We spray crops under contract, and we run and repair our own aircraft. We want a four-rotor spraying drone that folds for transport, 300 a year.

1. It carries 16 L (16 kg) of spray and puts out at least 6 L/min.
2. It flies on the packs we already own: 44.4 V, 22 Ah, 6.2 kg, 234 x 173 x 116 mm, with a catch notch 13 x 16 mm and 7 mm deep in the underside. One pack lasts 0.16 h in loaded hover, at 4,700 W.
3. Full thrust is at least 1.7 times the take-off weight, for gusts and hard stops.
4. It weighs no more than 20.5 kg with its pack and an empty tank, because crews lift it all day.
5. Folded, it goes into a rack bay 850 mm wide, 880 mm deep and 520 mm high. One person folds and unfolds it without tools.
6. Tank and pack are each swapped by hand at the field's edge. The tank can be drained and rinsed, and withstands farm chemicals.
7. It holds its height over the crop, senses obstacles ahead, and gives the pilot a forward view at dusk.
8. It works from 0 to 40 °C in dust and spray, and is hosed down every evening.
9. Our crews can change a blade, a motor, a pump or a whole arm with hand tools, without soldering.
10. The price aim is US$6,000 each, without pack and radio handset. Tooling may add at most US$250 to each aircraft in the first year.
11. The maker is a small metal and plastics shop. It can't lay up carbon fibre.

# The design

## What the load asks of four rotors

I budget 38.8 kg at take-off: 16 kg of liquid and an estimated 22.8 kg of aircraft with its pack. Each rotor then lifts 38.8 × 9.81 / 4 = 95 N in hover.

The power limit sets the propeller. At 822 mm diameter the disc is 0.53 m², and ideal hover takes about 815 W a rotor, 3.26 kW in all. That is 69 % of 4,700 W and leaves 31 % for all losses, which is likely too little until the aircraft is lighter. A 711 mm propeller needs 3.77 kW ideally, or 80 %, and a propeller of this size alone loses more than the 20 % that is left.

At 4,000 rpm I estimate 185 N a rotor, so 4 × 185 / 381 = 1.9 times the take-off weight.

## Where tank, pack and arms go

| Question | Chosen | Rejected | Why |
|---|---|---|---|
| Arms | Fold level, front ones back and rear ones forward | Fold down | The rotors stand 315 and 339 mm out from folds that are 280 mm above the floor, so they would hit the ground |
| Pack | Crosswise under the rear of the frame | On top of the tank | It would have to come off before the tank |
| Tank | Lies on a ring frame, its sump hanging through | Wholly above the frame | The liquid would sit higher |
| Fold lock | Threaded sleeve | Toggle latch | See below |

With the arms spread, the liquid's centre is about 43 mm ahead of the middle of the four rotors and the pack's 116 mm behind it: 16 × 43 = 690 kg·mm against 6.2 × 116 = 720. As the tank empties, the rear rotors take a larger share of the weight.

The frame is two 2 mm plates, 40 mm apart, joined by four truss beams and four root blocks. The tank rests on ten rubber pads and four rubber seats, and two sprung pins lock it down. The pack slides between nylon runners with 1.2 mm of play a side, until a sprung catch rises into its notch.

## A fold that carries thrust without play

At full thrust the longer, rear arm bends its fold with 185 × 0.339 = 63 N·m. A toggle latch pulls at mid-height, 23 mm from the edge on which the faces tilt. Latch and hinge would share 63 / 0.023 = 2.7 kN, and any wear would show as a loose arm.

A sleeve with an M48 × 1.5 thread pulls all round instead. Its rib bears on a shoulder 1 mm wide at 22.1 mm radius: 63,000 / (π × 22.1² × 1) = 41 MPa, before tightening. It screws home in 8 / 1.5 = 5.3 turns, by hand, and an O-ring is there to keep it from turning back. How tight it must be for the faces to stay shut at 63 N·m, and whether a hand can do that, has to be worked out; if the ring lets it creep under vibration, the sleeve needs a catch.

The outer arms are stock carbon tube, 40 × 36 mm. The maker can't lay up the tapering inner stubs in carbon, so these are cast in aluminium.

## Rotor, motor and bearings

| | Needed | Available |
|---|---|---|
| Torque in hover | 3.5 N·m (6.8 × 95 / 185) | 4.3 N·m rated |
| Torque at 4,000 rpm | 6.8 N·m, estimated | 7.6 N·m at 80 A |
| Speed | 4,000 rpm | 4,440 rpm unloaded (100 rpm/V × 44.4 V); under load to be tested, as only 4.4 V is left for losses |
| Bearing thrust | 185 N | about 350 N along the shaft, a quarter of a 6901's static rating |

The motor drives the hub directly. Thrust passes from the rotor cap to the shaft's head, then through a circlip to the lower bearing.

The blades fold on pivots. Each pulls about 2.8 kN at full speed, so its nylon root is moulded round a 7075 eye.

## Liquid, current and the way through the fold

Two 3.5 L/min pumps give 7 L/min. They share a feed hose of 8 mm bore, where the liquid runs at 2.3 m/s. Each feeds the two nozzle heads on its side.

Hover draws 4,700 / 44.4 = 106 A through a connector rated at 180 A. Full thrust takes at most 4 × 80 = 320 A, which the connector bears for 10 s. The distribution board is potted, with a sealed socket for each arm, because the aircraft is hosed down.

Leads and hose run inside the arms. A lined window of 22 × 12 mm in each fold face passes the 20 × 10 mm plug, so an arm comes off with its harness. In the tube the bundle is coiled round a shock cord, which takes up the length that unfolding releases.

## Pieces for 300 aircraft a year

Tooling may cost 300 × 250 = US$75,000 in all. A blow mould for the tank would take much of that, so the tank is rotationally moulded. The frame plates are routed from bought carbon sheet, about 43 % lighter than aluminium for the same volume: laser-cut aluminium plates would cost less, but weigh 0.5 kg more. Their knurled nuts are set in epoxy, and glass outer plies keep the carbon off the aluminium parts, which it would corrode when wet.

| Pieces | Material | Process | What it asks of the shape |
|---|---|---|---|
| Frame plates | Carbon sheet with glass outer plies | Routed | Flat; edges broken and sealed with epoxy afterwards |
| Root blocks, pods, lock sleeves, collars | 6061-T6 | Sliced extrusion, machined | One section along the length |
| Truss beams, latch blocks | 6061-T6 | Bar, milled or drilled | Stock sizes |
| Arm stubs | A356 | Investment casting | A hollow that draws from one end |
| Fold fittings | 6061-T6, 7075-T6 | Turned, milled | Round about the arm's axis |
| Motor bases, rotor caps | 6061-T6 | Turned | Bearing and spigot fits on one axis |
| Hubs | 7075-T6 | Milled | Flat levels |
| Blades, nose wall | PA6-GF30 | Injection moulding | Draft, even walls |
| Tank; caps | HDPE; PP | Rotational; injection moulding | Rounded corners; threads cut afterwards |
| Landing frames | 6061-T6 tube, 20 × 1.5 | Bent | Four bends in one plane |
| Battery tray | 5052-H32 | Laser, bent | 2 mm inside radius |
| Nose plate, bay cover | Phenolic laminate | Routed | Flat |
| Aerial mounts, board case | PA12 | Printed | No tool |

Frameless motors, bearings, controllers, pumps, nozzle heads, radars, camera, fittings and carbon tubes are bought.

## Building it, and mending it in a field

The bottom plate is the base. Stubs, potted board, electronics, legs and beams go on it, then the top plate, nose and tray. Each pod is wired while both its ends are open. The finished arms are then hung, and each harness is drawn through its stub and plugged in under the tank.

A blade comes off with the hub's two bolts, and is replaced together with its partner, as the two are balanced as a pair. For a motor, the crew peels off the lamp dome, pulls three plugs and undoes four screws. For a pump, the crew takes off the radar, which covers the flow meter's screws, then both pumps and the meter together with 16 screws, and pulls the pump off its hoses and leads. For a whole arm, the crew lifts off the tank and the bay cover, unplugs the arm's leads and hose, pulls off the slit rubber liner that grips them at the stub's root, takes out the hinge bolt and draws the harness out with the arm.

## Check against the brief

| Need | Verdict |
|---|---|
| 16 L | To be tested by filling the first tank |
| 6 L/min | To be tested; the pumps are rated at 7 L/min together |
| Your pack | Met for size: 173 mm between runners with 1.2 mm a side, and a 10 × 8 mm pin that rises 5.5 mm into the 7 mm deep notch; the notch's place and the pack's plug are assumed, and you have yet to confirm them; whether it can give up to 320 A for seconds is to be tested |
| 0.16 h at 4,700 W | Likely **missed** at 22.8 kg, and to be tested; it takes 752 of the pack's 977 Wh, but the rotors alone need about 4 × 3.5 N·m × 300 rad/s = 4.2 kW, which leaves little for losses and pumps; at 20.5 kg they would need 4.2 × (36.5 / 38.8)^1.5 = 3.8 kW, and whether the other 0.9 kW covers losses and pumps is to be tested too |
| Thrust 1.7 times weight | To be tested; 1.9 estimated |
| 20.5 kg | **Missed**: about 22.8 kg estimated |
| Rack bay | Met: 750 × 782 × 466 mm, over stowed blades and skids, in a bay of 850 × 880 × 520 mm |
| Folding by hand | No tool is needed for the four sleeves, at 5.3 turns each; whether hand tightness is enough is open, as said above |
| Tank and pack by hand | Met, but only with the arms spread, as stowed blades overhang the tank and a stowed nozzle blocks the pack; the tank's hose and sensor lead and the pack's plug are unplugged first |
| Draining; chemicals | Drain of 21 mm bore at the low point, and an 84 mm filler to rinse through; what a rinse leaves behind is to be measured; resistance to be tested with your products |
| Height, obstacles, view | Two radars and a camera with lamps are fitted; to be tested in flight |
| 0 to 40 °C, hosing | To be tested; the motors are open to spray, so they need sealed bearings and coated windings, stators and magnets, which the model doesn't specify yet |
| Field repairs | Met with screws, push-in hoses and plugs, though the small plugs of pump and signal leads have still to be drawn; parting a pod from its tube also means drilling out a rivet |
| Price and tooling | Not costed; sliced extrusions, the rotationally moulded tank and printed small parts serve them, but the carbon plates raise the price, and the carbon blades and stiffer arms asked for below will raise it further; every piece and tool has to be priced before release |

Aluminium stubs and thick nylon blades make up part of the excess mass. They suit the price and the maker's limits, but 22.8 − 20.5 = 2.3 kg must come off, and whatever the stiffer arms below add. With aluminium plates it would be 2.8 kg. Where to take the 2.3 kg has to be worked out piece by piece, from the motor pods on, and will raise the price.

Two more weak spots could bring the aircraft down, and need measuring on the first one before it flies:

- **Arm vibration.** The arms' sideways modes are estimated at 43 to 49 Hz on aluminium plates; the carbon ones are softer in their plane and will lower them somewhat. The rotors turn at 48 Hz with a full tank and 37 Hz empty, so they pass through those modes as the tank empties. Stiffer arms would add more mass, but are needed: lifting 43 Hz to 58 Hz, a fifth above 48 Hz, takes at least (58 / 43)² = 1.8 times the sideways stiffness, and bursts of full thrust, at 4,000 / 60 = 67 Hz, will still cross the modes, so the load that such a crossing puts on the arms must be found too. How much wider tubes, folds and stubs must be for that has to be worked out, with the carbon plates' give counted in.
- **Blade flutter.** It is estimated at 4,700 rpm when the nylon is warm and wet, against 4,000 rpm at most in use. On a full pack, at 12 × 4.2 = 50.4 V, the unloaded motor can reach 5,040 rpm, so bought carbon blades, stiffer and lighter but dearer, must replace the nylon ones, on a hub that fits their roots. They must first be spun past that speed behind a guard, by a stronger test motor, as they take about 6.8 × (5,040 / 4,000)² = 10.8 N·m there.

The model that follows has none of these changes yet. Without the new arms and blades, and a fold lock shown to hold, it must not fly, and without the mass cut and the protected motors as well it must not be released.

design.py (build123d, millimetres) builds the pieces and their assembly, and ends with product, the parts list, where each made piece names the folder of its shop programs. Its other words: bodies: what moves as one, the first standing still; joins: how the copies of a body hold; joints: a tree, each at 0 in the pose drawn; stops: copies that meet at the end of a range; cables: drawn only; order: each copy with the way it comes from, and how far; show: about six seconds of the product at work; carries: the load of its use; yearly: how many are made in a year; spec: the ratings, loads, sizes and flows of such a product; drives: what moves each axis; tools: tool points with their payload; balances: it walks, flies, swims or balances. Part 1 of 4:

FILE: design.py
"""Folding 16 litre crop-spraying quadcopter, drawn folded for transport. The nose points to -y."""
import math
from bisect import bisect
from functools import cache

from build123d import *


STAND, HANG = (Align.CENTER, Align.CENTER, Align.MIN), (Align.CENTER, Align.CENTER, Align.MAX)
BOTH = (1, -1)
M3, M4, M5, M3_CLEAR, M4_CLEAR, M5_CLEAR = 3, 4, 5, 3.4, 4.5, 5.3

ARM_Z, FRAME_H, PLATE_T = 280, 40, 2
PLATE_EDGE = 0.3  # both plates' outlines and openings are broken by so much on either face, for hands and leads
PANEL_T = 3
LOW_Z, HIGH_Z = ARM_Z - FRAME_H / 2, ARM_Z + FRAME_H / 2  # the plates' inner faces
BELLY_Z, DECK_Z = LOW_Z - PLATE_T, HIGH_Z + PLATE_T  # their outer faces
NOSE = [(114, -292, 62), (151, -229, 0)]  # outlines are right halves, corners (x, y, radius)
TOP_OUTLINE = NOSE + [(180, -193, 3), (169, -172, 6), (132, -128, 30), (132, 108, 10), (171, 147, 3), (127, 191, 3), (104, 200, 10), (104, 226, 8), (126, 232, 2), (126, 247, 2)]
BOTTOM_OUTLINE = NOSE + [(180, -193, 3), (169, -172, 6), (132, -128, 30), (132, -12, 8), (151, 0, 5), (151, 16, 5), (132, 28, 8), (132, 108, 10), (171, 147, 3), (127, 191, 3), (126, 250, 6), (104, 268, 8), (62, 251, 20)]
WALL_T, WALL_BOSS, WALL_PILOT = 2.5, 7, 2.3
WALL_SCREWS = [(0, -287.5), *((s * x, y) for s in BOTH for x, y in ((100, -283), (140.5, -238)))]
BEAM_L, BEAM_T, BEAM_WEB, BEAM_CORNER = 254, 10, 3, 2.6
SIDE_BEAM_X, SIDE_BEAM_Y, LEG_Y = 122, -8, 240
LEG_X, LEG_SCREW, POST_X = 103.5, 18, 28
BEAM_BOLTS = (POST_X, LEG_X - LEG_SCREW, LEG_X + LEG_SCREW)
BLOCK_MOUTH, BLOCK_L, BLOCK_CHEEK, BLOCK_WEB, BLOCK_HOLE = 186, 45, 8, 5, 34  # the mouth lies so far inboard of the fold
STUB_W, STUB_CORNER, STUB_SQUARE = 44, 5, 166
STUB_CORE, STUB_BORE = (34, 36, 4), 33  # thick side walls keep the arms' sideways modes above the rotors' speed with an empty tank
BLOCK_W, STUB_ROOT = STUB_W + 2 * BLOCK_CHEEK, BLOCK_MOUTH + BLOCK_L - BLOCK_WEB
ROOT_BOLTS, ROOT_PIN_HOLE = (BLOCK_MOUTH + 8, BLOCK_MOUTH + 32), 4.2  # tapped in both cheeks, their tips pin the stub's walls beside the epoxy and leave its bore clear
BLOCK_SCREWS = [(-BLOCK_MOUTH - u, s * (BLOCK_W - BLOCK_CHEEK) / 2) for u in (6, 38) for s in BOTH]
PAD, TANK_PAD, PAD_CORNER = (60, 20, 3), (44, 20, 5), 3
LINER_D, LINER_T, LINER_SLIT, LINER_STEP = BLOCK_HOLE + 0.5, 4, 0.5, 30  # a slit rubber disc, squeezed into the block's web against a step, grips the harness
COVER, COVER_Y, HATCH_W, HATCHES = (148, 191, 2), 136.5, 124, ((49, 123), (143, 224))  # the electronics are reached from under the tank
COVER_SCREWS, SINK_D, KEY_HOLE = [(s * 68, y) for s in BOTH for y in (56, 104, 160, 216)] + [(0, 133)], 6.8, 10
PLATE_NUT = {M3: (4.2, 6.3, 1.5, 1.8), M5: (6.4, 8.7, 2, 1.8)}  # knurled nuts, bonded into the carbon plates: hole, flange's diameter and height, shank
SEAT_L, SEAT_LIP, SEAT_WEB = 80, 13, 3

# Arms: place of the fold's face, heading, face to rotor axis, angle folded, then the stowed headings of hub and blades
FRONT = dict(face=(294, -315), heading=-39, reach=315, fold=152, hub=36, blades=(-81, -77))
REAR = dict(face=(280, 300), heading=45, reach=339, fold=136, hub=-39, blades=(86, 85))
TUBE_D, TUBE_WALL, BOND = 40, 2, 0.15
TUBE_NUT = (5.5, 2, 8, 1.2)  # low press nuts in the carbon tube: shank and flange, diameter and height
PIN_BACK, PIN_OFF, PIN_D, PIN_L = 16, 28, 6, 25  # the hinge bolt lies behind the face and beside the axis
LOCK_D, LOCK_PITCH, LOCK_CORE, LOCK_L, LOCK_RELIEF = 48, 1.5, 46.4, 8, 2.5
FIT_D, FIT_FLATS, FIT_L, FIT_FLOOR, FIT_BOLT = 45, 44, 60, 27, 46
FIT_FLANGE, FORK_CORNER = (50, 1.5), 3.2
FIT_ROOM, FIT_FACE, FIT_BORE, WINDOW, WINDOW_EDGE = 26, 6, 36, (25, 15, 5), 0.3  # cable way
WINDOW_WALL, WINDOW_L, WINDOW_LIP, WINDOW_GLUE = 1.5, 6, 1, 0.05  # a nylon liner with rounded lips lies in each window
WINDOW_SUNK = 0.5  # the liner lies so far under the face, and its gated end stands free behind the wall
RIB_H, RIB_OUT, RIB_BLEND, WAIST, SLIT, CLAMP_SCREWS = 26, 33, 7.2, (22.5, 34, 25), 2.5, (41, 53)
TONGUE_H, TONGUE_IN, TONGUE_OUT, EYE_R, SLOT_L = 13, 15.5, 21.5, 6, 25.5
BUSH_D, BUSH_L, BUSH_FLANGE, HINGE_WASHER = 8, 6, 1, (M5_CLEAR, 9, 1)
FORK_H, LEAD_IN = TONGUE_H + 2 * BUSH_FLANGE + 0.1, 0.5  # the tongue goes in with play, which the hinge nut then takes up
BUTT_D, BUTT_L, SPIGOT_D, SPIGOT_L, BARREL_D, ARM_FIT_L, ARM_FIT_FLOOR = 46.2, 3, 45.2, 29, 43, 68, 26
SLEEVE_D, SLEEVE_L, SLEEVE_RIB, SLEEVE_THREAD, SLEEVE_BACK, FLUTES = 54, 42, 5, 10, 2, 16
SLEEVE_TRAVEL = LOCK_L + SLEEVE_BACK
RING_AT, RING_BORE, RING_CORD, RING_GROOVE = 22, 42, 2, 2.5  # an O-ring under the sleeve keeps it from turning by itself
RING_LEAD = 1.5  # the greased ring passes clear through the sleeve's thread, and a lead-in of 18 degrees (ISO 3601-2) then squeezes it by 15 %
COLLAR_D, COLLAR_FLATS, COLLAR_AT, COLLAR_LUG, COLLAR_SCREW = 47.5, 46, SLEEVE_BACK + SLEEVE_L, (32, 16), 27.5
COLLAR_L = ARM_FIT_L - COLLAR_AT
ARM_BOLT, COLLAR_SCREWS = COLLAR_AT + COLLAR_L / 2, (6, 18)
GROMMET_T, GROMMET_SEAT, HOSE_WAY, KEEL_SLEEVE = 4, 8, 7, (18.3, 20.3, 9.5)
# An arm's hose and leads are stranded, a turn in about 100, so the fold asks the same length of each; they slide through the windows as one bundle in a braided sleeve
# For each: diameter, then (radius, angle up from the hinge's side) in the root liner, in the bundle, and at the speed controller
HARNESS = {"hose": (6, (11, -65), (1.5, -90), (13, -90)), "signal": (2.5, (11, -5), (4.4, -6), (10, 0)), "lower lead": (4, (6.5, 38), (3.8, 50), (8, 45)), "upper lead": (4, (11.5, 90), (3.8, 130), (8, 135))}
STRAND_TURNS, FOLD_R = 4, 21.5
# In the tube the strands open into a heat-set coil round a shock cord, which is tied to the coil's near end and pulls with 8 N spread, 20 N folded
# Spreading the arm draws 89 of bundle in (rear 83): the coil shortens from radius 6 to 14.5, and bends the hose to 20
COIL_AT, COIL_R, CORD_D = 24, 6, 3

# Propulsion, measured from the point where the rotor axis meets the arm's
POD_IN, POD_OUT, POD_R, POD_BORE, POD_SOCKET = 100, 28, 23, 39, 38
POD_DECK, DECK_T, DECK_W, DECK_NECK, WING_IN, KEEL_W, KEEL_Z = 23, 4, 70, 34, 40, 26, -29
POD_SCREWS, POD_SCREW_Z, POD_GRIP, HOSE_HOLE = (-91, -73), -24.5, TUBE_D + 0.1, 20
RIVET_X, RIVET_D, RIVET_HOLE, RIVET_GRIP = -82, 4.8, 4.9, 5  # a blind rivet in jig-drilled holes sets the rotor's axis upright
PHASE_X, PHASE_HOLE, PHASE_SLEEVE, DECK_VENTS = -36.5, 9.5, (7.2, 9.8, 8), (22, 8)
ESC, ESC_END, ESC_BED, ESC_EYE = (84, 35, 19), 24, 0.1, 5  # a stock 12S 80 A controller, bedded in heat-conducting silicone between two flats of the pod's bore
ESC_FACE, PHASE_PLUG, PHASE_SOCKETS = ESC_END - ESC[0], (5.5, 16), [(y, -6) for y in (-6.5, 0, 6.5)]
MOTOR_SCREWS = [(s * 18, t * 30) for s in BOTH for t in BOTH]
BASE_D, BASE_T, STATOR_BORE, STATOR_D, STATOR_Z, STATOR_H, SLOTS, POLES = 86, 6, 60, 92, 33, 15, 24, 28
BEARING, BEARING_Z, TOWER_D, BASE_VENTS, BASE_POCKET = (12, 24, 6), (26, 45), 30, (21, 10, 6), (54, 19)  # 6901
BELL_D, YOKE_BORE, YOKE_Z, BELL_Z, BELL_UNDER, BELL_TOP, BOSS_D, HUB_Z = 102, 99, 30, 51, 52, 56, 46, 60
VENTS, VENT_R, VENT_W, VENT_ARC = 10, 46, 3.2, 24
SEAT_D, JOURNAL_D = BEARING[1] - 0.01, BEARING[0] - 0.02  # the outer rings are pressed in (K7), and the shaft slides through the inner ones (f6)
CAP_BORE, SHAFT_SEAT = 12.99, 13.01  # only this step of the shaft is pressed, into the rotor cap
SHAFT_HEAD, SHAFT_PILOT, CLIP_GROOVE = (20, 2), (8, 2), (11.5, 1.1)
HUB_SCREWS = [(s * 10, t * 15) for s in BOTH for t in BOTH]
PIVOT, HUB_END, HUB_WAIST, HUB_FOOT, HUB_T, HUB_CAP_T, HUB_POST = 29, 22, 17, 3, 8.5, 5, (10, 12)
ROOT_D, ROOT_T, PIVOT_D, EYE_BORE, BEARING_LEAD = 28, 10, 10, 12, 0.6
# The root is moulded round a metal eye with a keyed tang, which holds a dry bearing: a blade pulls 2.8 kN at 4000 rpm, 14 MPa in its neck
INSERT_D, TANG_T, TANG_END, TANG_KEYS = 19, 3, (25, 10), ((15, 6), (25, 5))  # the tang's round end, and its holes: place, diameter
BUSH_OUT, BUSH_BORE, BUSH_EDGE, BUSH_SEAT, BLADE_WASHER = 9.96, 5.2, 0.3, 2, (10.2, HUB_END, 1)
# Two nested wave washers press the root up between its nylon washers with 60 N: 0.25 N m of friction holds a stowed blade, and lets a spinning one find its line
WAVE, WAVES, BLADE_SHIM = (10.2, 16, 0.2, 0.8), 2, (10, 16, 0.5)  # bore, outside, thickness, working height; free, each stands 1.23 high
WAVE_H = WAVE[3] + (WAVES - 1) * WAVE[2]
HUB_GAP = WAVE_H + BLADE_SHIM[2] + ROOT_T + 2 * BLADE_WASHER[2]
PIVOT_L, NUT_POCKET = HUB_GAP + 2 * BUSH_SEAT, (11, 8.2, 2.6, 4)  # base, bush and cap are bolted solid, into a lock nut that lies captive under the base
CAP_Z = HUB_Z + HUB_T + HUB_GAP
BLADE_Z = CAP_Z - BLADE_WASHER[2] - ROOT_T / 2
# Blade of a 32 x 12 inch propeller: distance from its pivot, leading edge, trailing edge, thickness, angle, camber in % of the chord
# A rotor lifts 95 N in loaded hover at 2870 rpm, and 185 N with 6.8 N m at 4000 rpm: 1.9 times the take-off weight
BLADE = [(4, 11, -11, 7, 0, 0), (16, 13, -15, 6.6, 3, 0), (30, 19, -24, 6, 10, 2), (48, 23, -32, 6, 15, 4), (75, 25, -35, 6, 18, 5), (110, 25, -34, 5.9, 17, 5.5),
         (180, 23, -29, 5.4, 13, 6), (250, 20, -23, 4.6, 10, 6), (320, 16, -17, 3.6, 8, 6), (371, 12, -14, 2.6, 7, 6), (382, 8, -11, 2, 7, 5)]
BLADE_EDGE, BLADE_RISE = 0.9, 6
ROOT_PAD = [(0, 19, 9.6), (15, 18, 9.6), (42, 9, 2)]  # the eye runs out into the blade as a tongue: place, width, thickness
BLADE_SWING = (125.5, 131.5)  # from the flying position until the hub's post meets the trailing or the leading edge
DOME_D, DOME_L, DOME_WALL, DOME_SPIGOT = 43, 24, 2, 3
STEM_D, STEM_L, STEM_BORE, STEM_FLANGE, STEM_PCD, STEM_THREAD, STEM_TAPPED = 18, 69, 9, (35, 12), 28.4, 12, 14
NOZZLE_FORK, NOZZLE_SPLAY, NOZZLE_BRANCH, NOZZLE_NUT = 54, 45, 25, (19, 5)

# Landing gear: each frame lies in a plane from the leg mounts to the skid
SKID_X, FOOT_D, FOOT_L, FOOT_Y, LEG_D, LEG_WALL, LEG_BEND = 241, 34, 42, 290, 20, 1.5, 45
FOOT_BORE = LEG_D - 0.5  # the rubber is stretched on
FOOT_SCREW, FOOT_SCREW_TILT, FOOT_SCREW_SEAT, TUBE_PILOT = 8, 30, (6.5, 15.5), 2.4  # on the inner side; the seat's diameter, and its distance from the axis
KNEE, HEEL_Y = (387, 177), 352  # knee: y, and how far down that plane
LEG_DROP = math.hypot(SKID_X - LEG_X, BELLY_Z - FOOT_D / 2)
LEG_LEAN = math.degrees(math.atan2(SKID_X - LEG_X, BELLY_Z - FOOT_D / 2))
LEG_WAY = Vector(KNEE[1] * math.sin(math.radians(LEG_LEAN)), KNEE[0] - LEG_Y, -KNEE[1] * math.cos(math.radians(LEG_LEAN))).normalized()
MOUNT_TILT, MOUNT_TURN = math.degrees(math.acos(-LEG_WAY.Z)), math.degrees(math.atan2(LEG_WAY.Y, LEG_WAY.X))
MOUNT_W, MOUNT_FLANGE, MOUNT_L, MOUNT_FLOOR, MOUNT_BOLT, MOUNT_BORE = 24, (41, 10), 42, 18, 31, 20.25
MOUNT_SCREWS = [(s * LEG_SCREW * math.cos(math.radians(MOUNT_TURN)), t * LEG_SCREW * math.sin(math.radians(MOUNT_TURN))) for s in BOTH for t in BOTH]

# Nose equipment
PANEL_Y, PUMP_X, PUMP_Y, PUMP_Z = -260, 80, -237, 176  # back of the nose plate; middle of a pump's head
PANEL_OUTLINE = [(39, 119, 7), (39, 151, 3), (104, 151, 4), (104, 201, 4), (93, 201, 1), (93, 163, 3), (67, 163, 3), (67, 201, 1), (36, 201, 3), (33, 204, 3), (22, 204, 3), (16, 190, 4)]
PUMP_SCREWS = [(0, -19), *((s * 18.5, z) for s in BOTH for z in (-19, 0, 19))]
PUMP_OUT, PUMP_IN = (38, -13), (-30, 4)  # ports: x and z from the middle of the head
POST_T, POST_FOOT, POST_SCREWS, CAMERA_Z = 10, 160, (198, 168), 230
RADAR_Z, RADAR_SCREWS, METER_Y, METER_SCREWS = 152, [(s * 22, 134) for s in BOTH], -238, [(s * 10, 156) for s in BOTH]
METER_OUT, METER_IN = 16, 43  # its two mouths leave a finger's room to the pumps' inlets; its inlet lies so far below them
FEED_D, FEED_BORE = 10, 10  # both pumps draw through a 10 x 8 hose, and outlet and meter have this bore: 0.12 bar is lost at 7 L/min
TEE, TEE_Z, TEE_THREAD, TEE_STEM, NOSE_HOLE = (107, -122), 270, 14, 40, (52, -208, 20)
UNIT_THREAD = 8  # depth of the M3 holes in the bought units

# Battery and electronics
BATTERY, BATTERY_Y, BATTERY_Z, BATTERY_PANEL = (234, 173, 116), 129.5, 133, 2
RUNNER, RUNNER_PLAY, RUNNER_RAMP, RUNNER_Y, RUNNER_Z = (230, 10, 3), 1.2, 30, 71.5, (150, 231)  # nylon strips with ramped ends guide the pack on the floor and on both walls
BUFFER_T = 12  # the pack squeezes this foam by a quarter
TRAY_T, TRAY_R, TRAY_L, TRAY_TAB, TRAY_STOP = 2, 2, 260, (27, 30), (50, 22)
TRAY_IN, TRAY_Z = BATTERY[1] + 2 * (RUNNER[2] + RUNNER_PLAY), BATTERY_Z - RUNNER[2] - TRAY_T
TRAY_FRONT = BATTERY_Y - TRAY_IN / 2 - TRAY_T
KNOB, CATCH_COLLAR, CATCH_SCREWS = (-38, 80), 15, (-12, 12)
CATCH_PIN, CATCH_BEVEL, CATCH_TRAVEL, CATCH_NOTCH = (10, 8), 35, 6, (13, 16, 7)  # the pack rides over the pin's bevel, and at the end stop the pin springs into a wide notch
SOCKET, SOCKET_SCREWS = (-105, 195), (-108, -96)
GROUND_RADAR, GROUND_SCREWS = (10, 74), (-22, 22)
BOARD, BOARD_Y, BOARD_CORNER = (80, 64, 2), 84, 4
CASE_WALL, CASE_PLAY, CASE_BOSS, CASE_SCREWS = 2, 1, 8, [(s * 30, t * 38) for s in BOTH for t in BOTH]
BOARD_Z, BOARD_LEDGE = LOW_Z + 2 * CASE_WALL, 5
BOARD_TOP = BOARD_Z + BOARD[2]
ARM_MOUTH, ARM_SEAL = (18, 8), 0.04  # a plug is so much larger, over its seal
ARM_SOCKET_AT, ARM_SOCKET_SIZE, ARM_PLUG, ARM_POLES = (44, 14), (18, 23, 12), (8, 14), (-5, 5)  # middle of a socket's mouth; the plug's length in it and outside it
POTTING_Z = BOARD_TOP + ARM_SOCKET_SIZE[2]
BATTERY_PADS, AUX_PADS, BATTERY_LEAD, AUX_LEADS = ((-9, -2), (9, -2)), ((-16, 25), (0, 25), (16, 25)), 8.5, (4, 3, 4)
BATTERY_HOLE, ARM_PIN_HOLE = 5.5, 3.2
BATTERY_RISERS, RISER_Y = (-57, -47), TRAY_FRONT - 8  # where the two battery leads come up behind the tank
BEND = 3.2  # a cable's bend radius, in diameters
CAPACITORS, SURGE_CLAMP, FUSES = ((-17, -20), (17, -20)), (0, -22), [(x, y - 10) for x, y in AUX_PADS]
FUSE, FUSE_SEAT, HOLDER, HOLDER_THREAD, FUSE_CAP_H = (5.2, 20), 5, (12.5, 26), (10, 1, 6), 5  # sealed holders stand out of the potting, under the hatch
CONTROLLER_Y, MODULE_X, MODULE_Y, WHIP = 160, 42, 212, (143, 8)
GPS, GPS_FOOT, STALK_D = Vector(166, 267, 357), Vector(133, 237, 282), 5
STALK_WAY, STALK_L = (GPS - GPS_FOOT).normalized(), 80
STALK_TILT = math.degrees(math.acos(STALK_WAY.Z))
SADDLE, SADDLE_CHEEKS, SADDLE_SCREW, GPS_SCREWS = (108, 136, 28), (8, 3), 114.3, (-9, 9)


def whole(half):
    """The corners of a symmetric outline from its right half."""
    return half + [(-x, y, r) for x, y, r in half[::-1] if x]


def rounded(corners):
    """A face from corners (x, y, radius)."""
    face = Face(Wire.make_polygon([c[:2] for c in corners]))
    for x, y, r in corners:
        if r:
            face = face.fillet_2d(r, [face.vertices().sort_by_distance((x, y, 0))[0]])
    return face if face.normal_at().Z > 0 else -face


def turned(profile, axis=Axis.Z):
    """A solid of revolution about z or x, from corners (radius, distance along the axis)."""
    points = [(r, 0, h) if axis == Axis.Z else (h, 0, r) for r, h in profile]
    return Solid.revolve(Face(Wire.make_polygon(points)), 360, axis)


def ring(bore, outside, high):
    with BuildPart() as piece:
        Cylinder(outside / 2, high, align=STAND)
        Hole(bore / 2)
    return piece.part


def rod(d, at, way, length):
    return Solid.make_cylinder(d / 2, length, Plane(Vector(at), z_dir=Vector(way)))


def bores(holes):
    """The room that holes take. A hole is (mouth, direction, diameter, depth) and, if it is tapped, the depth of its thread."""
    out = []
    for at, way, d, depth, *thread in holes:
        if thread and thread[0] < depth:
            out += [rod(d - PITCH[d], at, way, depth), rod(d, at, way, thread[0])]
        else:
            out.append(rod(d, at, way, depth))
    return out


PITCH = {3: 0.5, 4: 0.7, 5: 0.8, 16: 1.5}
UP, DOWN, FORE, AFT, RIGHT, LEFT = (0, 0, 1), (0, 0, -1), (0, -1, 0), (0, 1, 0), (1, 0, 0), (-1, 0, 0)


def aimed(at, way):
    """The place of a fastener whose head looks that way."""
    return Plane(Vector(at), z_dir=Vector(way)).location


class Arm:
    """The places of one arm: its stub, the folded outer arm, its rotor and its blades."""

    def __init__(self, name, side, end):
        seen = lambda angle: angle if side > 0 else 180 - angle
        self.name, self.side, self.end, self.front = name, side, end, end is FRONT
        self.hand = side if self.front else -side  # +1: it folds anticlockwise
        self.spin = -self.hand  # +1: its rotor turns anticlockwise
        self.stub = Pos(side * end["face"][0], end["face"][1], ARM_Z) * Rot(0, 0, seen(end["heading"]))
        self.pin = self.stub * Pos(-PIN_BACK, self.hand * PIN_OFF)
        self.arm = self.pin * Rot(0, 0, self.hand * end["fold"]) * Pos(PIN_BACK, -self.hand * PIN_OFF)
        self.flip = Rot(0 if self.hand > 0 else 180, 0, 0)  # the hinge pieces serve both hands
        self.pod = self.arm * Pos(end["reach"], 0)
        self.hub = Pos(self.pod.position) * Rot(0, 0, seen(end["hub"]))
        self.pivots = [self.hub * Pos(s * PIVOT, 0) for s in BOTH]
        self.blades = [Pos(p.position) * Pos(0, 0, BLADE_Z) * Rot(0, 0, seen(a)) for p, a in zip(self.pivots, end["blades"])]
        self.spread = [(seen(end["hub"]) + 180 * k - seen(a) + 180) % 360 - 180 for k, a in enumerate(end["blades"])]
        self.stem = self.pod * Pos(0, 0, KEEL_Z)
        self.nozzle = self.stem * Pos(0, 0, -STEM_L) * Rot(0, 0, -seen(end["heading"]))  # the tips stand across the line of flight


ARMS = [Arm("front left", 1, FRONT), Arm("front right", -1, FRONT), Arm("rear left", 1, REAR), Arm("rear right", -1, REAR)]
BEAMS = [Pos(0, s * LEG_Y, ARM_Z) for s in (-1, 1)] + [Pos(s * SIDE_BEAM_X, SIDE_BEAM_Y, ARM_Z) * Rot(0, 0, 90) for s in BOTH]
MOUNTS = [Pos(s * LEG_X, t * LEG_Y, BELLY_Z) * Rot(0, 0, math.degrees(math.atan2(t * LEG_WAY.Y, s * LEG_WAY.X))) for s in BOTH for t in (-1, 1)]
flat = lambda place, x, y: tuple((place * Pos(x, y)).position)[:2]
BLOCK_HOLES = [flat(a.stub, *p) for a in ARMS for p in BLOCK_SCREWS]
SHORT_LEG_HOLES = [p for m in MOUNTS for q in MOUNT_SCREWS if abs(abs((p := flat(m, *q))[1]) - LEG_Y) > 1]
END_BOLTS = [(s * x, t * LEG_Y) for t in (-1, 1) for x in BEAM_BOLTS for s in BOTH]
SIDE_BOLTS = [(s * SIDE_BEAM_X, SIDE_BEAM_Y + t * y) for s in BOTH for y in BEAM_BOLTS[::2] for t in BOTH]
TRAY_BOLTS = [(s * x, y) for x, y in ((SIDE_BEAM_X, SIDE_BEAM_Y + POST_X), (POST_X, LEG_Y)) for s in BOTH]
SIDE_NUTS = [p for p in SIDE_BOLTS if p not in TRAY_BOLTS]  # short bolts in bonded nuts, which the battery passes under


# ---------------------------------------------------------------- ring frame
def plate_holes(bottom):
    """(x, y, diameter) of the holes in the top or the bottom plate."""
    holes = [(*p, M4_CLEAR) for p in BLOCK_HOLES] + [(*p, PLATE_NUT[M5][0] if bottom and p in SIDE_NUTS else M5_CLEAR) for p in END_BOLTS + SIDE_BOLTS] + [(*p, M3_CLEAR) for p in WALL_SCREWS]
    if bottom:
        holes += [(*p, M5_CLEAR) for p in SHORT_LEG_HOLES] + [(x, BOARD_Y + y, M3_CLEAR) for x, y in CASE_SCREWS] + [(*p, M4_CLEAR) for p in LATCH_SCREWS]
        holes += [(s * x, y, d) for s in BOTH for x, y, d in (NOSE_HOLE, (*TEE, TEE_THREAD + 0.3), (*WHIP, 6.5))]
    else:
        holes += [(*p, PLATE_NUT[M3][0]) for p in COVER_SCREWS] + [(x, y, KEY_HOLE) for x, y in SHORT_LEG_HOLES if y < 0]  # a key reaches the leg screws
    return holes


def make_top_plate():
    with BuildPart() as plate:
        with BuildSketch():
            add(rounded(whole(TOP_OUTLINE)))
            with Locations((0, SUMP_Y)):
                RectangleRounded(*OPENING, SUMP_R + SEAT_WEB, mode=Mode.SUBTRACT)
            for front, rear in HATCHES:
                with Locations((0, (front + rear) / 2)):
                    RectangleRounded(HATCH_W, rear - front, 6, mode=Mode.SUBTRACT)
            for x, y, d in plate_holes(False):
                with Locations((x, y)):
                    Circle(d / 2, mode=Mode.SUBTRACT)
        extrude(amount=PLATE_T)
    return plate.part


def cover_blank():
    with BuildPart() as blank:
        with BuildSketch(), Locations((0, COVER_Y)):
            RectangleRounded(*COVER[:2], 8)
        extrude(amount=COVER[2])
    return blank.part


def make_bay_cover():
    with BuildPart() as cover:
        add(cover_blank())
        with Locations(*[(*p, COVER[2]) for p in COVER_SCREWS]):
            CounterSinkHole(M3_CLEAR / 2, SINK_D / 2, counter_sink_angle=90)
    return cover.part


def make_bottom_plate():
    with BuildPart() as plate:
        with BuildSketch():
            add(rounded(whole(BOTTOM_OUTLINE)))
            add(rounded(whole([(BELLY_OPENING[0] / 2, SUMP_Y - BELLY_OPENING[1] / 2, SUMP_R + SEAT_WEB), (BELLY_OPENING[0] / 2, TRAY_FRONT, 18)])), mode=Mode.SUBTRACT)  # leads pass behind the tank
            for x, y, d in plate_holes(True):
                with Locations((x, y)):
                    Circle(d / 2, mode=Mode.SUBTRACT)
        extrude(amount=PLATE_T)
    return plate.part


def nose_wall_section(z):
    """Its section at a height above or below its middle, from where every face draws in by half a degree."""
    thin = abs(z) * math.tan(math.radians(0.55))
    with BuildSketch() as section:
        outline = rounded(whole(NOSE + [(NOSE[-1][0] + 18.5, NOSE[-1][1] + 31.5, 0)]))
        add(offset(outline, -thin, kind=Kind.INTERSECTION, mode=Mode.PRIVATE) if z else outline)
        add(offset(outline, thin - WALL_T, kind=Kind.INTERSECTION, mode=Mode.PRIVATE), mode=Mode.SUBTRACT)
        with Locations((0, NOSE[-1][1] - 1 - thin)):
            Rectangle(400, 100, align=(Align.CENTER, Align.MIN), mode=Mode.SUBTRACT)
        with Locations(*WALL_SCREWS):  # bosses
            Circle(WALL_BOSS / 2 - thin)
        on_boss = lambda v: any(abs(math.dist((v.X, v.Y), p) - WALL_BOSS / 2 + thin) < 0.01 and abs(v.Y - p[1]) > 0.01 for p in WALL_SCREWS)
        fillet([v for v in section.vertices() if on_boss(v)], 1 + thin)
    return Pos(0, 0, z) * section.sketch.face()


def make_nose_wall():
    with BuildPart() as wall:
        loft([nose_wall_section(z) for z in (-FRAME_H / 2, 0, FRAME_H / 2)], ruled=True)
        with Locations(*WALL_SCREWS):
            add(turned([(0, -FRAME_H / 2), (WALL_PILOT / 2, -FRAME_H / 2), (WALL_PILOT / 2 - 0.19, 0), (WALL_PILOT / 2, FRAME_H / 2), (0, FRAME_H / 2)]), mode=Mode.SUBTRACT)
    return wall.part


BEAM_HOLES = [((s * x, 0, FRAME_H / 2), DOWN, M5_CLEAR, FRAME_H) for s in BOTH for x in BEAM_BOLTS]


def make_truss_beam():
    edges = sorted(s * x for s in BOTH for x in BEAM_BOLTS)
    with BuildPart() as beam:
        with BuildSketch(Plane.XZ):
            Rectangle(BEAM_L, FRAME_H)
            for k, (a, b) in enumerate(zip(edges, edges[1:])):
                x0, x1, z = a + 5.5, b - 5.5, (FRAME_H / 2 - BEAM_WEB) * (-1) ** k
                lap = BEAM_WEB / 2 * math.hypot(x1 - x0, 2 * z) / abs(2 * z)
                rise = math.copysign(lap * abs(2 * z) / (x1 - x0), z)
                for corners in ([(x0, rise - z), (x1 - lap, z), (x0, z)], [(x0 + lap, -z), (x1, -z), (x1, z - rise)]):
                    add(rounded([(*c, BEAM_CORNER) for c in corners]), mode=Mode.SUBTRACT)
        extrude(amount=BEAM_T / 2, both=True)
        add(bores(BEAM_HOLES), mode=Mode.SUBTRACT)
    return beam.part


def root_block_section():
    mouth, back, w, v = -BLOCK_MOUTH, -BLOCK_MOUTH - BLOCK_L, BLOCK_W / 2, STUB_W / 2 + BOND
    half = [(back, w, 2), (mouth, w, 1), (mouth, v, 0.8), (back + BLOCK_WEB, v, 0.5)]
    return rounded(half + [(x, -y, r) for x, y, r in half[::-1]])


BLOCK_DRILLED = [((*p, FRAME_H / 2 * s), (0, 0, -s), M4, 14, 11) for p in BLOCK_SCREWS for s in BOTH]
BLOCK_DRILLED += [((-u, s * BLOCK_W / 2, 0), (0, -s, 0), M4, BLOCK_CHEEK, BLOCK_CHEEK) for u in ROOT_BOLTS for s in BOTH]
BLOCK_BACK = -BLOCK_MOUTH - BLOCK_L


def make_root_block():
    with BuildPart() as block:
        extrude(root_block_section(), FRAME_H / 2, both=True)
        add(bores(BLOCK_DRILLED + [((BLOCK_BACK, 0, 0), RIGHT, BLOCK_HOLE, LINER_T), ((BLOCK_BACK, 0, 0), RIGHT, LINER_STEP, BLOCK_WEB + 1)]), mode=Mode.SUBTRACT)
    return block.part


polar = lambda r, angle: (r * math.cos(math.radians(angle)), r * math.sin(math.radians(angle)))


def make_root_liner():  # hose and leads are laid in through its slits
    with BuildPart() as liner:
        with BuildSketch():
            Circle(LINER_D / 2)
            for d, root, *_ in HARNESS.values():
                with Locations(polar(*root)):
                    Circle(d / 2, mode=Mode.SUBTRACT)
                    Rectangle(LINER_D, LINER_SLIT, align=(Align.MIN, Align.CENTER), mode=Mode.SUBTRACT)
        extrude(amount=LINER_T)
    return liner.part


def stub_ring(u, w, h, corner=None):
    """A section of the stub: a box whose sides lean 1 degree from the parting, or a circle in as many edges."""
    if corner:
        y, z = w / 2 - (h / 2 - corner) * math.tan(math.radians(1)), h / 2
        quarter = [(w / 2, 0), None, (y, z - corner), (y - corner * (1 - math.sqrt(0.5)), z - corner * (1 - math.sqrt(0.5))), (y - corner, z)]
    else:
        quarter = [(w / 2 * math.cos(math.radians(a)), w / 2 * math.sin(math.radians(a))) for a in (0, 6, 12, 45, 78)]
    mirrored = lambda points, a, b: [p and (a * p[0], b * p[1]) for p in points]
    upper = quarter + [None if corner else (0, h / 2)] + mirrored(quarter[::-1], -1, 1)
    points = [p and Vector(-u, *p) for p in upper + mirrored(upper[-2::-1], 1, -1)]
    return Wire([Edge.make_three_point_arc(a, m, b) if m else Edge.make_line(a, b) for a, m, b in zip(points[::2], points[1::2], points[2::2])])


def stub_form():
    box = (STUB_W, FRAME_H, STUB_CORNER)
    return Solid.make_loft([stub_ring(STUB_ROOT, *box), stub_ring(STUB_SQUARE, *box), stub_ring(FIT_L + 2, TUBE_D, TUBE_D)], ruled=True) + rod(TUBE_D, (-FIT_FLOOR, 0, 0), LEFT, FIT_L + 2 - FIT_FLOOR)


def stub_core(past=0):
    """The hollow, which narrows toward the fold."""
    return Solid.make_loft([stub_ring(u, *STUB_CORE) for u in (STUB_ROOT + past, STUB_SQUARE)] + [stub_ring(u, STUB_BORE, STUB_BORE) for u in (FIT_L + 2, FIT_FLOOR)], ruled=True)


def top_and_bottom(u, high, *hole):
    """Two holes that face each other across the arm, for short screws that leave its bore clear."""
    return [((u, 0, s * high / 2), (0, 0, -s), *hole) for s in BOTH]


STUB_HOLES = [((-u, s * STUB_W / 2, 0), (0, -s, 0), ROOT_PIN_HOLE, (STUB_W - STUB_CORE[0]) / 2 + 0.5) for u in ROOT_BOLTS for s in BOTH] + top_and_bottom(-FIT_BOLT, TUBE_D, M4, 4, 4)


def make_arm_stub():
    with BuildPart() as stub:
        add(stub_form())
        add(stub_core(), mode=Mode.SUBTRACT)
        add(bores(STUB_HOLES), mode=Mode.SUBTRACT)
    return stub.part


# ---------------------------------------------------------------- folding joint: x runs out along the arm from the split face, and it folds toward +y
def clamp_holes(u, v, high):
    """Clearance above the slit, thread below it."""
    return [((u, v, high / 2), DOWN, M3_CLEAR, high / 2), ((u, v, -high / 2), UP, M3, high / 2, high / 2)]


STUB_FITTING_HOLES = [h for u in CLAMP_SCREWS for h in clamp_holes(-u, PIN_OFF, RIB_H)] + top_and_bottom(-FIT_BOLT, FIT_FLATS, M4_CLEAR, 3)
SHOULDER = LOCK_L + LOCK_RELIEF
LOCK_SPIGOT = [(LOCK_D / 2 - 1, 0), (LOCK_D / 2, -1), (LOCK_D / 2, -LOCK_L), (FIT_D / 2, -LOCK_L), (FIT_D / 2, -SHOULDER)]
SOCKET_R = TUBE_D / 2 + BOND
STUB_SOCKET = [(SOCKET_R + 0.5, -FIT_L), (SOCKET_R, 0.5 - FIT_L), (SOCKET_R, -FIT_FLOOR), (FIT_ROOM / 2, -FIT_FLOOR), (FIT_ROOM / 2, -FIT_FACE), (0, -FIT_FACE)]


def ribbed_section(d):
    """A round with the hinge's rib."""
    with BuildSketch() as section:
        Circle(d / 2)
        Rectangle(RIB_OUT, RIB_H, align=(Align.MIN, Align.CENTER))
        fillet(section.vertices().group_by(Axis.X)[-1], 1.5)
        fillet([v for v in section.vertices() if 0 < v.X < d / 2], RIB_BLEND)
    return section.sketch.face()


def make_stub_fitting():
    with BuildPart() as fitting:
        with BuildSketch(Plane.YZ.offset(-FIT_L)):
            add(ribbed_section(FIT_D))
            Rectangle(4 * RIB_OUT, FIT_FLATS, mode=Mode.INTERSECT)
        extrude(amount=FIT_L - SHOULDER)
        with BuildSketch(Plane.YZ.offset(-SHOULDER)):
            add(ribbed_section(FIT_FLANGE[0]))
        extrude(amount=-FIT_FLANGE[1])
        add(turned([(0, 0), *LOCK_SPIGOT, (0, -SHOULDER)], Axis.X))
        add(turned([(0, -FIT_L), *STUB_SOCKET], Axis.X), mode=Mode.SUBTRACT)
        with BuildSketch(Plane.YZ):
            RectangleRounded(*WINDOW)
        extrude(amount=-FIT_FACE, mode=Mode.SUBTRACT)
        chamfer(fitting.edges(Select.LAST).group_by(Axis.X)[-1], WINDOW_EDGE)
        with BuildSketch(Plane.XZ.offset(0.5 - TONGUE_IN)):  # the fork
            RectangleRounded(2 * SLOT_L, FORK_H, FORK_CORNER)
        extrude(amount=-RIB_OUT, mode=Mode.SUBTRACT)
        with BuildSketch(Plane.YZ):  # its lead-in
            Polygon(*((RIB_OUT - LEAD_IN + k, s * (FORK_H / 2 + k)) for k, s in ((-1, 1), (-1, -1), (1, -1), (1, 1))), align=None)
        extrude(amount=-SLOT_L, mode=Mode.SUBTRACT)
        with Locations((-(WAIST[0] + WAIST[1]) / 2, WAIST[2])):
            Box(WAIST[1] - WAIST[0], RIB_OUT, FIT_D, align=(Align.CENTER, Align.MIN, Align.CENTER), mode=Mode.SUBTRACT)
        with BuildSketch(Plane.XZ), Locations((-FIT_L, 0)):
            SlotOverall(2 * (FIT_L - FIT_FLOOR - 2), SLIT)
        extrude(amount=-RIB_OUT, mode=Mode.SUBTRACT)
        add(bores(STUB_FITTING_HOLES + [((-PIN_BACK, PIN_OFF, RIB_H / 2), DOWN, PIN_D, RIB_H)]), mode=Mode.SUBTRACT)
    return fitting.part


ARM_BARREL = [(BARREL_D / 2 - 0.5, ARM_FIT_L), (BARREL_D / 2, ARM_FIT_L - 0.5), (BARREL_D / 2, SPIGOT_L), (SPIGOT_D / 2, SPIGOT_L),
              (SPIGOT_D / 2, BUTT_L), (BUTT_D / 2, BUTT_L - 0.5), (BUTT_D / 2, 0)]
ARM_SOCKET = [(SOCKET_R + 0.3, ARM_FIT_L), (SOCKET_R, ARM_FIT_L - 0.3), (SOCKET_R, ARM_FIT_FLOOR), (FIT_BORE / 2, ARM_FIT_FLOOR), (FIT_BORE / 2, FIT_FACE + 6),
              (FIT_ROOM / 2, FIT_FACE + 1), (FIT_ROOM / 2, FIT_FACE), (0, FIT_FACE)]  # a funnel leads the harness to the window
ARM_FITTING_HOLES = top_and_bottom(ARM_BOLT, BARREL_D, M4_CLEAR, 3)


def throat():
    """The hollow of the tongue, where the sleeve passes."""
    return rounded([(EYE_R - PIN_BACK, TONGUE_OUT, FORK_CORNER), (4, TONGUE_OUT, FORK_CORNER), (4, 2 * PIN_OFF, 0), (EYE_R - PIN_BACK, 2 * PIN_OFF, 0)])


def make_arm_fitting():
    with BuildPart() as fitting:
        add(turned([(0, 0), *ARM_SOCKET[::-1], *ARM_BARREL], Axis.X))
        add(turned([(r, RING_AT + s * RING_GROOVE / 2) for r, s in ((RING_BORE / 2, 1), (RING_BORE, 1), (RING_BORE, -1), (RING_BORE / 2, -1))], Axis.X), mode=Mode.SUBTRACT)
        with BuildSketch():
            add(rounded([(0, TONGUE_IN, 0), (0, PIN_OFF, 0), (-PIN_BACK - EYE_R, PIN_OFF, 0), (-PIN_BACK - EYE_R, PIN_OFF - 3, 4), (4 - PIN_BACK, TONGUE_IN, 6)]))
            with Locations((-PIN_BACK, PIN_OFF)):
                Circle(EYE_R)
                Circle(BUSH_D / 2, mode=Mode.SUBTRACT)
        extrude(amount=TONGUE_H / 2, both=True)
        extrude(throat(), BUTT_D / 2, both=True, mode=Mode.SUBTRACT)
        with BuildSketch(Plane.YZ):
            RectangleRounded(*WINDOW)
        extrude(amount=FIT_FACE, mode=Mode.SUBTRACT)
        chamfer(fitting.edges(Select.LAST).group_by(Axis.X)[0], WINDOW_EDGE)
        add(bores(ARM_FITTING_HOLES), mode=Mode.SUBTRACT)
    return fitting.part


def make_window_liner():
    wide, high, corner = WINDOW
    with BuildPart() as liner:
        with BuildSketch():
            RectangleRounded(wide - 2 * WINDOW_GLUE, high - 2 * WINDOW_GLUE, corner - WINDOW_GLUE)
            RectangleRounded(wide - 2 * WINDOW_WALL, high - 2 * WINDOW_WALL, corner - WINDOW_WALL, mode=Mode.SUBTRACT)
        extrude(amount=WINDOW_L / 2, both=True)
        fillet([edge for face in liner.faces().filter_by(Axis.Z) for edge in face.inner_wires()[0].edges()], WINDOW_LIP)
    return liner.part


def sleeve_section():
    with BuildSketch() as section:
        Circle(SLEEVE_D / 2)
        with PolarLocations(SLEEVE_D / 2 + 1.4, FLUTES):
            Circle(2.5, mode=Mode.SUBTRACT)
        Circle(BARREL_D / 2 - 1, mode=Mode.SUBTRACT)
    return section.sketch.face()


RELIEF_END = SLEEVE_THREAD + LOCK_RELIEF
SLEEVE_MOUTH = [(LOCK_D / 2 + 0.4, 0), (LOCK_D / 2, 0.4), (LOCK_D / 2, SLEEVE_THREAD), (LOCK_D / 2 + 0.2, SLEEVE_THREAD), (LOCK_D / 2 + 0.2, RELIEF_END)]
SLEEVE_BORE = [(LOCK_CORE / 2, RELIEF_END), (SPIGOT_D / 2 + 0.1, RELIEF_END + RING_LEAD),
               (SPIGOT_D / 2 + 0.1, SLEEVE_L - SLEEVE_RIB), (BARREL_D / 2 + 0.1, SLEEVE_L - SLEEVE_RIB), (BARREL_D / 2 + 0.1, SLEEVE_L)]
SLEEVE_ENDS = [(SLEEVE_D / 2 - 1.4, 0), (SLEEVE_D / 2 + 0.35, 5), (SLEEVE_D / 2 + 0.35, SLEEVE_L - 5), (SLEEVE_D / 2 - 2.15, SLEEVE_L)]


def make_lock_sleeve():
    with BuildPart() as sleeve:
        extrude(sleeve_section(), SLEEVE_L)
        add(turned(SLEEVE_MOUTH + SLEEVE_BORE + SLEEVE_ENDS[::-1]), mode=Mode.INTERSECT)
    return sleeve.part


def collar_section():
    with BuildSketch() as section:
        Circle(COLLAR_D / 2)
        with Locations((COLLAR_LUG[0] / 2, 0)):
            RectangleRounded(*COLLAR_LUG, 2)
        Rectangle(4 * COLLAR_D, COLLAR_FLATS, mode=Mode.INTERSECT)
        Circle(BARREL_D / 2 + 0.02, mode=Mode.SUBTRACT)
        Rectangle(COLLAR_D, SLIT, align=(Align.MIN, Align.CENTER), mode=Mode.SUBTRACT)
    return section.sketch.face()


COLLAR_HOLES = [h for u in COLLAR_SCREWS for h in clamp_holes(COLLAR_AT + u, COLLAR_SCREW, COLLAR_LUG[1])] + top_and_bottom(ARM_BOLT, COLLAR_FLATS, M4_CLEAR, 3)


def make_clamp_collar():
    with BuildPart() as collar:
        extrude(Plane.YZ.offset(COLLAR_AT) * collar_section(), COLLAR_L)
        add(bores(COLLAR_HOLES), mode=Mode.SUBTRACT)
    return collar.part


def make_hose_grommet():
    with BuildPart() as grommet:
        Cylinder(HOSE_HOLE / 2 + 0.25, GROMMET_T, align=STAND)
        Hole(HOSE_WAY / 2)
    return grommet.part


def make_keel_sleeve():  # lines the hole where the hose turns down out of the pod
    return ring(*KEEL_SLEEVE)


def make_phase_sleeve():
    return ring(*PHASE_SLEEVE)


tube_end = lambda end: end["reach"] - POD_IN + POD_SOCKET
tube_holes = lambda end: top_and_bottom(ARM_BOLT, TUBE_D, TUBE_NUT[0], 2 * TUBE_WALL) + [((end["reach"] + RIVET_X, 0, TUBE_D / 2), DOWN, RIVET_HOLE, 2 * TUBE_WALL)]


def arm_tube(end):
    """Stock carbon tube. Its top holes are drilled in one jig, which sets the rotor's axis parallel to the hinge."""
    with BuildPart() as tube:
        with BuildSketch(Plane.YZ.offset(ARM_FIT_FLOOR)):
            Circle(TUBE_D / 2)
            Circle(TUBE_D / 2 - TUBE_WALL, mode=Mode.SUBTRACT)
        extrude(amount=tube_end(end) - ARM_FIT_FLOOR)
        add(bores(tube_holes(end)), mode=Mode.SUBTRACT)
    return tube.part


def make_front_tube():
    return arm_tube(FRONT)


def make_rear_tube():
    return arm_tube(REAR)


# ---------------------------------------------------------------- propulsion
def pod_hollow():
    """The bore, with two flats and four corners for the speed controller; leads pass above it, and the hose below."""
    with BuildSketch() as hollow:
        Circle(POD_BORE / 2)
        Rectangle(ESC[1] + 2 * ESC_BED, POD_BORE, mode=Mode.INTERSECT)
        RectangleRounded(ESC[1] + 2 * ESC_BED, ESC[2] + 2 * ESC_BED, 1)
    return hollow.sketch.face()


def pod_section():
    with BuildSketch() as section:
        Circle(POD_R)
        with Locations((0, POD_DECK - DECK_T / 2)):
            RectangleRounded(DECK_W, DECK_T, 1)
        with Locations((0, POD_DECK / 2)):
            Rectangle(DECK_NECK, POD_DECK)
        with Locations((0, KEEL_Z / 2)):
            RectangleRounded(KEEL_W, -KEEL_Z, 1.5)
        for z, w in ((6, 50), (0, 51), (-6, 50), (-12, 46)):  # cooling fins
            with Locations((0, z)):
                RectangleRounded(w, 2.4, 0.8)
        add(pod_hollow(), mode=Mode.SUBTRACT)
    return section.sketch.face()


POD_HOLES = [((*p, POD_DECK), DOWN, M4_CLEAR, DECK_T + 1) for p in MOTOR_SCREWS] + [((PHASE_X, 0, POD_DECK), DOWN, PHASE_HOLE, 8), ((0, 0, KEEL_Z), UP, HOSE_HOLE, 13)]
POD_HOLES += [((RIVET_X, 0, POD_DECK), DOWN, RIVET_HOLE, 6)]
POD_HOLES += [((0, s * DECK_VENTS[0], POD_DECK), DOWN, DECK_VENTS[1], DECK_T + 1) for s in BOTH]  # cooling air for the stator
POD_HOLES += [((s * STEM_PCD / 2, 0, KEEL_Z), UP, M3, 10, 10) for s in BOTH]  # nozzle mount: two M3 on a 28.4 circle
POD_HOLES += [h for x in POD_SCREWS for h in (((x, -KEEL_W / 2, POD_SCREW_Z), AFT, M4_CLEAR, KEEL_W / 2), ((x, KEEL_W / 2, POD_SCREW_Z), FORE, M4, KEEL_W / 2, KEEL_W / 2))]


def wing_cut(side):
    neck, far = side * DECK_NECK / 2, side * (DECK_NECK / 2 + 60)
    return rounded([(-2 * POD_IN, neck, 0), (-WING_IN, neck, 8), (0, far, 0), (-2 * POD_IN, far, 0)])


def make_motor_pod():
    with BuildPart() as pod:
        extrude(Plane.YZ.offset(-POD_IN) * pod_section(), POD_IN + POD_OUT)
        add(turned([(0, -POD_IN), (POD_GRIP / 2 + LEAD_IN, -POD_IN), (POD_GRIP / 2, LEAD_IN - POD_IN), (POD_GRIP / 2, POD_SOCKET - POD_IN), (0, POD_SOCKET - POD_IN)], Axis.X), mode=Mode.SUBTRACT)
        add(rod(POD_BORE, (POD_OUT, 0, 0), LEFT, POD_OUT - ESC_END), mode=Mode.SUBTRACT)  # seat of the dome
        with BuildSketch(Plane.XY.offset(POD_DECK)):  # the wings end under the motor
            add([wing_cut(s) for s in BOTH])
        extrude(amount=-DECK_T - 0.5, mode=Mode.SUBTRACT)
        with BuildSketch(), Locations((-POD_IN, 0)):
            SlotOverall(2 * (POD_SOCKET - 2), SLIT)
        extrude(amount=KEEL_Z, mode=Mode.SUBTRACT)
        add(bores(POD_HOLES), mode=Mode.SUBTRACT)
    return pod.part

def dome_form(inset):
    """The lamp dome's outside (inset 0) or its hollow."""
    r, top, spigot = DOME_D / 2 - inset, DOME_L - inset, POD_BORE / 2 - 0.1 - inset
    with BuildPart() as form:
        with BuildSketch(Plane.XZ):
            with BuildLine():
                if inset:
                    Polyline((2, top), (0, top), (0, -DOME_SPIGOT), (spigot, -DOME_SPIGOT), (spigot - 0.2, 8))
                    ThreePointArc((spigot - 0.2, 8), (spigot - 4.5, top - 4.2), (2, top))
                else:
                    Polyline((2, top), (0, top), (0, -DOME_SPIGOT), (spigot, -DOME_SPIGOT), (spigot, 0), (r, 0), (r - 0.1, 2), (r - 1.6, 8))
                    ThreePointArc((r - 1.6, 8), (r - 7.8, top - 4.4), (2, top))
            make_face()
        revolve(axis=Axis.Z)
    return form.part


def make_lamp_dome():
    with BuildPart() as dome:
        add(dome_form(0))
        add(dome_form(DOME_WALL), mode=Mode.SUBTRACT)
    return dome.part


TOWER_TOP, SEAT_TOP = BEARING_Z[1] + BEARING[2], STATOR_Z + STATOR_H
BASE_OUTSIDE = [(TOWER_D / 2, TOWER_TOP), (TOWER_D / 2, SEAT_TOP), (STATOR_BORE / 2 - 0.53, SEAT_TOP), (STATOR_BORE / 2 - 0.03, SEAT_TOP - 0.5), (STATOR_BORE / 2 - 0.03, STATOR_Z),
                (STATOR_BORE / 2 + 1.5, STATOR_Z), (STATOR_BORE / 2 + 1.5, POD_DECK + BASE_T), (BASE_D / 2, POD_DECK + BASE_T), (BASE_D / 2, POD_DECK)]
BASE_INSIDE = [(SEAT_D / 2 + 0.4, POD_DECK), (SEAT_D / 2, POD_DECK + 0.4), (SEAT_D / 2, BEARING_Z[0] + BEARING[2]), (10.5, BEARING_Z[0] + BEARING[2]),
               (10.5, BEARING_Z[1]), (SEAT_D / 2, BEARING_Z[1]), (SEAT_D / 2, TOWER_TOP - 0.4), (SEAT_D / 2 + 0.4, TOWER_TOP)]
BASE_HOLES = [((*p, POD_DECK), UP, M4, BASE_T, BASE_T) for p in MOTOR_SCREWS] + [((PHASE_X, 0, POD_DECK), UP, PHASE_HOLE, BASE_T)]
BASE_HOLES += [((*flat(Rot(0, 0, 360 * k / BASE_VENTS[2]), BASE_VENTS[0], 0), POD_DECK), UP, BASE_VENTS[1], SEAT_TOP - POD_DECK) for k in range(BASE_VENTS[2])]


def make_motor_base():
    with BuildPart() as base:
        add(turned(BASE_OUTSIDE + BASE_INSIDE))
        with BuildSketch(Plane.XY.offset(POD_DECK)):
            Circle(BASE_POCKET[0] / 2)
            Circle(TOWER_D / 2, mode=Mode.SUBTRACT)
        extrude(amount=BASE_POCKET[1], mode=Mode.SUBTRACT)
        add(bores(BASE_HOLES), mode=Mode.SUBTRACT)
    return base.part


BELL_OUTSIDE = [(BOSS_D / 2, HUB_Z), (BOSS_D / 2, BELL_TOP), (VENT_R - 1, BELL_TOP), (BELL_D / 2, BELL_TOP - 3), (BELL_D / 2, BELL_Z)]
BELL_SPIGOT = [(YOKE_BORE / 2 - 0.33, BELL_Z - 2), (YOKE_BORE / 2 - 0.03, BELL_Z - 1.7), (YOKE_BORE / 2 - 0.03, BELL_Z)]
BELL_RECESS = [(YOKE_BORE / 2 - 1.5, BELL_Z - 2), (YOKE_BORE / 2 - 1.5, BELL_UNDER), (CAP_BORE / 2, BELL_UNDER)]
BELL_SEAT = [(SHAFT_HEAD[0] / 2 + 0.2, HUB_Z), (SHAFT_HEAD[0] / 2 + 0.2, HUB_Z - SHAFT_HEAD[1]), (CAP_BORE / 2 + 0.3, HUB_Z - SHAFT_HEAD[1]), (CAP_BORE / 2, HUB_Z - SHAFT_HEAD[1] - 0.3)]
BELL_HOLES = [((*p, HUB_Z), DOWN, M4, HUB_Z - BELL_UNDER, HUB_Z - BELL_UNDER) for p in HUB_SCREWS]


def make_rotor_cap():
    with BuildPart() as cap:
        add(turned(BELL_OUTSIDE + BELL_SPIGOT[::-1] + BELL_RECESS + BELL_SEAT[::-1]))
        with BuildSketch(Plane.XY.offset(BELL_UNDER)), PolarLocations(0, VENTS):
            SlotArc(Edge.make_circle(VENT_R, start_angle=0, end_angle=VENT_ARC), VENT_W)
        extrude(amount=HUB_Z - BELL_UNDER, mode=Mode.SUBTRACT)
        add(bores(BELL_HOLES), mode=Mode.SUBTRACT)
    return cap.part


SHAFT_END = BEARING_Z[0] - 2.4
SHAFT_STEM = [(JOURNAL_D / 2 - 0.4, SHAFT_END), (JOURNAL_D / 2, SHAFT_END + 0.4), (JOURNAL_D / 2, BELL_UNDER), (SHAFT_SEAT / 2, BELL_UNDER + 1),
              (SHAFT_SEAT / 2, HUB_Z - SHAFT_HEAD[1]), (SHAFT_HEAD[0] / 2, HUB_Z - SHAFT_HEAD[1]), (SHAFT_HEAD[0] / 2, HUB_Z)]
SHAFT_NOSE = [(SHAFT_PILOT[0] / 2 - 0.42, HUB_Z + SHAFT_PILOT[1]), (SHAFT_PILOT[0] / 2 - 0.02, HUB_Z + SHAFT_PILOT[1] - 0.4), (SHAFT_PILOT[0] / 2 - 0.02, HUB_Z)]


def make_rotor_shaft():
    floor, top, low = CLIP_GROOVE[0] / 2, BEARING_Z[0], BEARING_Z[0] - CLIP_GROOVE[1]
    with BuildPart() as shaft:
        add(turned([(0, SHAFT_END), *SHAFT_STEM, *SHAFT_NOSE[::-1], (0, SHAFT_NOSE[0][1])]))
        add(turned([(floor, top), (BEARING[0], top), (BEARING[0], low), (floor, low)]), mode=Mode.SUBTRACT)
    return shaft.part


def hub_bar():
    with BuildSketch() as bar:
        Rectangle(2 * PIVOT, HUB_WAIST)
        with Locations((PIVOT, 0), (-PIVOT, 0)):
            Circle(HUB_END / 2)
        fillet([v for v in bar.vertices() if abs(v.X) < PIVOT], 6)
    return bar.sketch.face()


HUB_HOLES = [((s * PIVOT, 0, HUB_T - BUSH_SEAT), DOWN, M5_CLEAR, HUB_T - BUSH_SEAT) for s in BOTH] + [((*p, HUB_FOOT), DOWN, M4_CLEAR, HUB_FOOT) for p in HUB_SCREWS]


def make_hub_base():
    with BuildPart() as hub:
        with BuildSketch() as foot:
            add(hub_bar())
            RectangleRounded(2 * HUB_SCREWS[0][0] + 10, 2 * HUB_SCREWS[0][1] + 10, 5)
            fillet([v for v in foot.vertices() if abs(abs(v.X) - HUB_SCREWS[0][0] - 5) < 0.01 and abs(v.Y) < HUB_END / 2], 3.2)
        extrude(amount=HUB_FOOT)
        extrude(hub_bar(), HUB_T)
        with BuildSketch():
            RectangleRounded(*HUB_POST, 3)
        extrude(amount=HUB_T + HUB_GAP)
        add(bores(HUB_HOLES + [((0, 0, 0), UP, SHAFT_PILOT[0], SHAFT_PILOT[1] + 1)]), mode=Mode.SUBTRACT)
        add([rod(PIVOT_D, (s * PIVOT, 0, HUB_T), DOWN, BUSH_SEAT) for s in BOTH], mode=Mode.SUBTRACT)
        with BuildSketch(), Locations((PIVOT, 0), (-PIVOT, 0)):
            RectangleRounded(*NUT_POCKET[:3])
        extrude(amount=NUT_POCKET[3], mode=Mode.SUBTRACT)
    return hub.part


def make_hub_cap():
    with BuildPart() as cap:
        with BuildSketch():
            add(hub_bar())
            with Locations((PIVOT, 0), (-PIVOT, 0)):
                Circle(M5_CLEAR / 2, mode=Mode.SUBTRACT)
            with Locations((12.5, 0), (-12.5, 0)):
                RectangleRounded(13, 8, 3.2, mode=Mode.SUBTRACT)
        extrude(amount=HUB_CAP_T)
        add([rod(PIVOT_D, (s * PIVOT, 0, 0), UP, BUSH_SEAT) for s in BOTH], mode=Mode.SUBTRACT)
    return cap.part


def make_blade_bush():
    with BuildPart() as bush:
        Cylinder(BUSH_OUT / 2, PIVOT_L, align=STAND)
        chamfer(bush.edges().filter_by(GeomType.CIRCLE), BUSH_EDGE)
        Hole(BUSH_BORE / 2)
    return bush.part


BLADE_ROWS = 40


def camber_line(row, share, spin):
    """The middle of a section's thickness, a share of its chord behind the leading edge."""
    x, lead, trail, _, angle, camber = row
    y, arch = lead + (trail - lead) * share, camber / 100 * (lead - trail)
    return Vector(x, spin * y, BLADE_RISE * (x / BLADE[-1][0]) ** 2 + y * math.tan(math.radians(angle)) + arch * (4 * share * (1 - share) - 2 / 3))
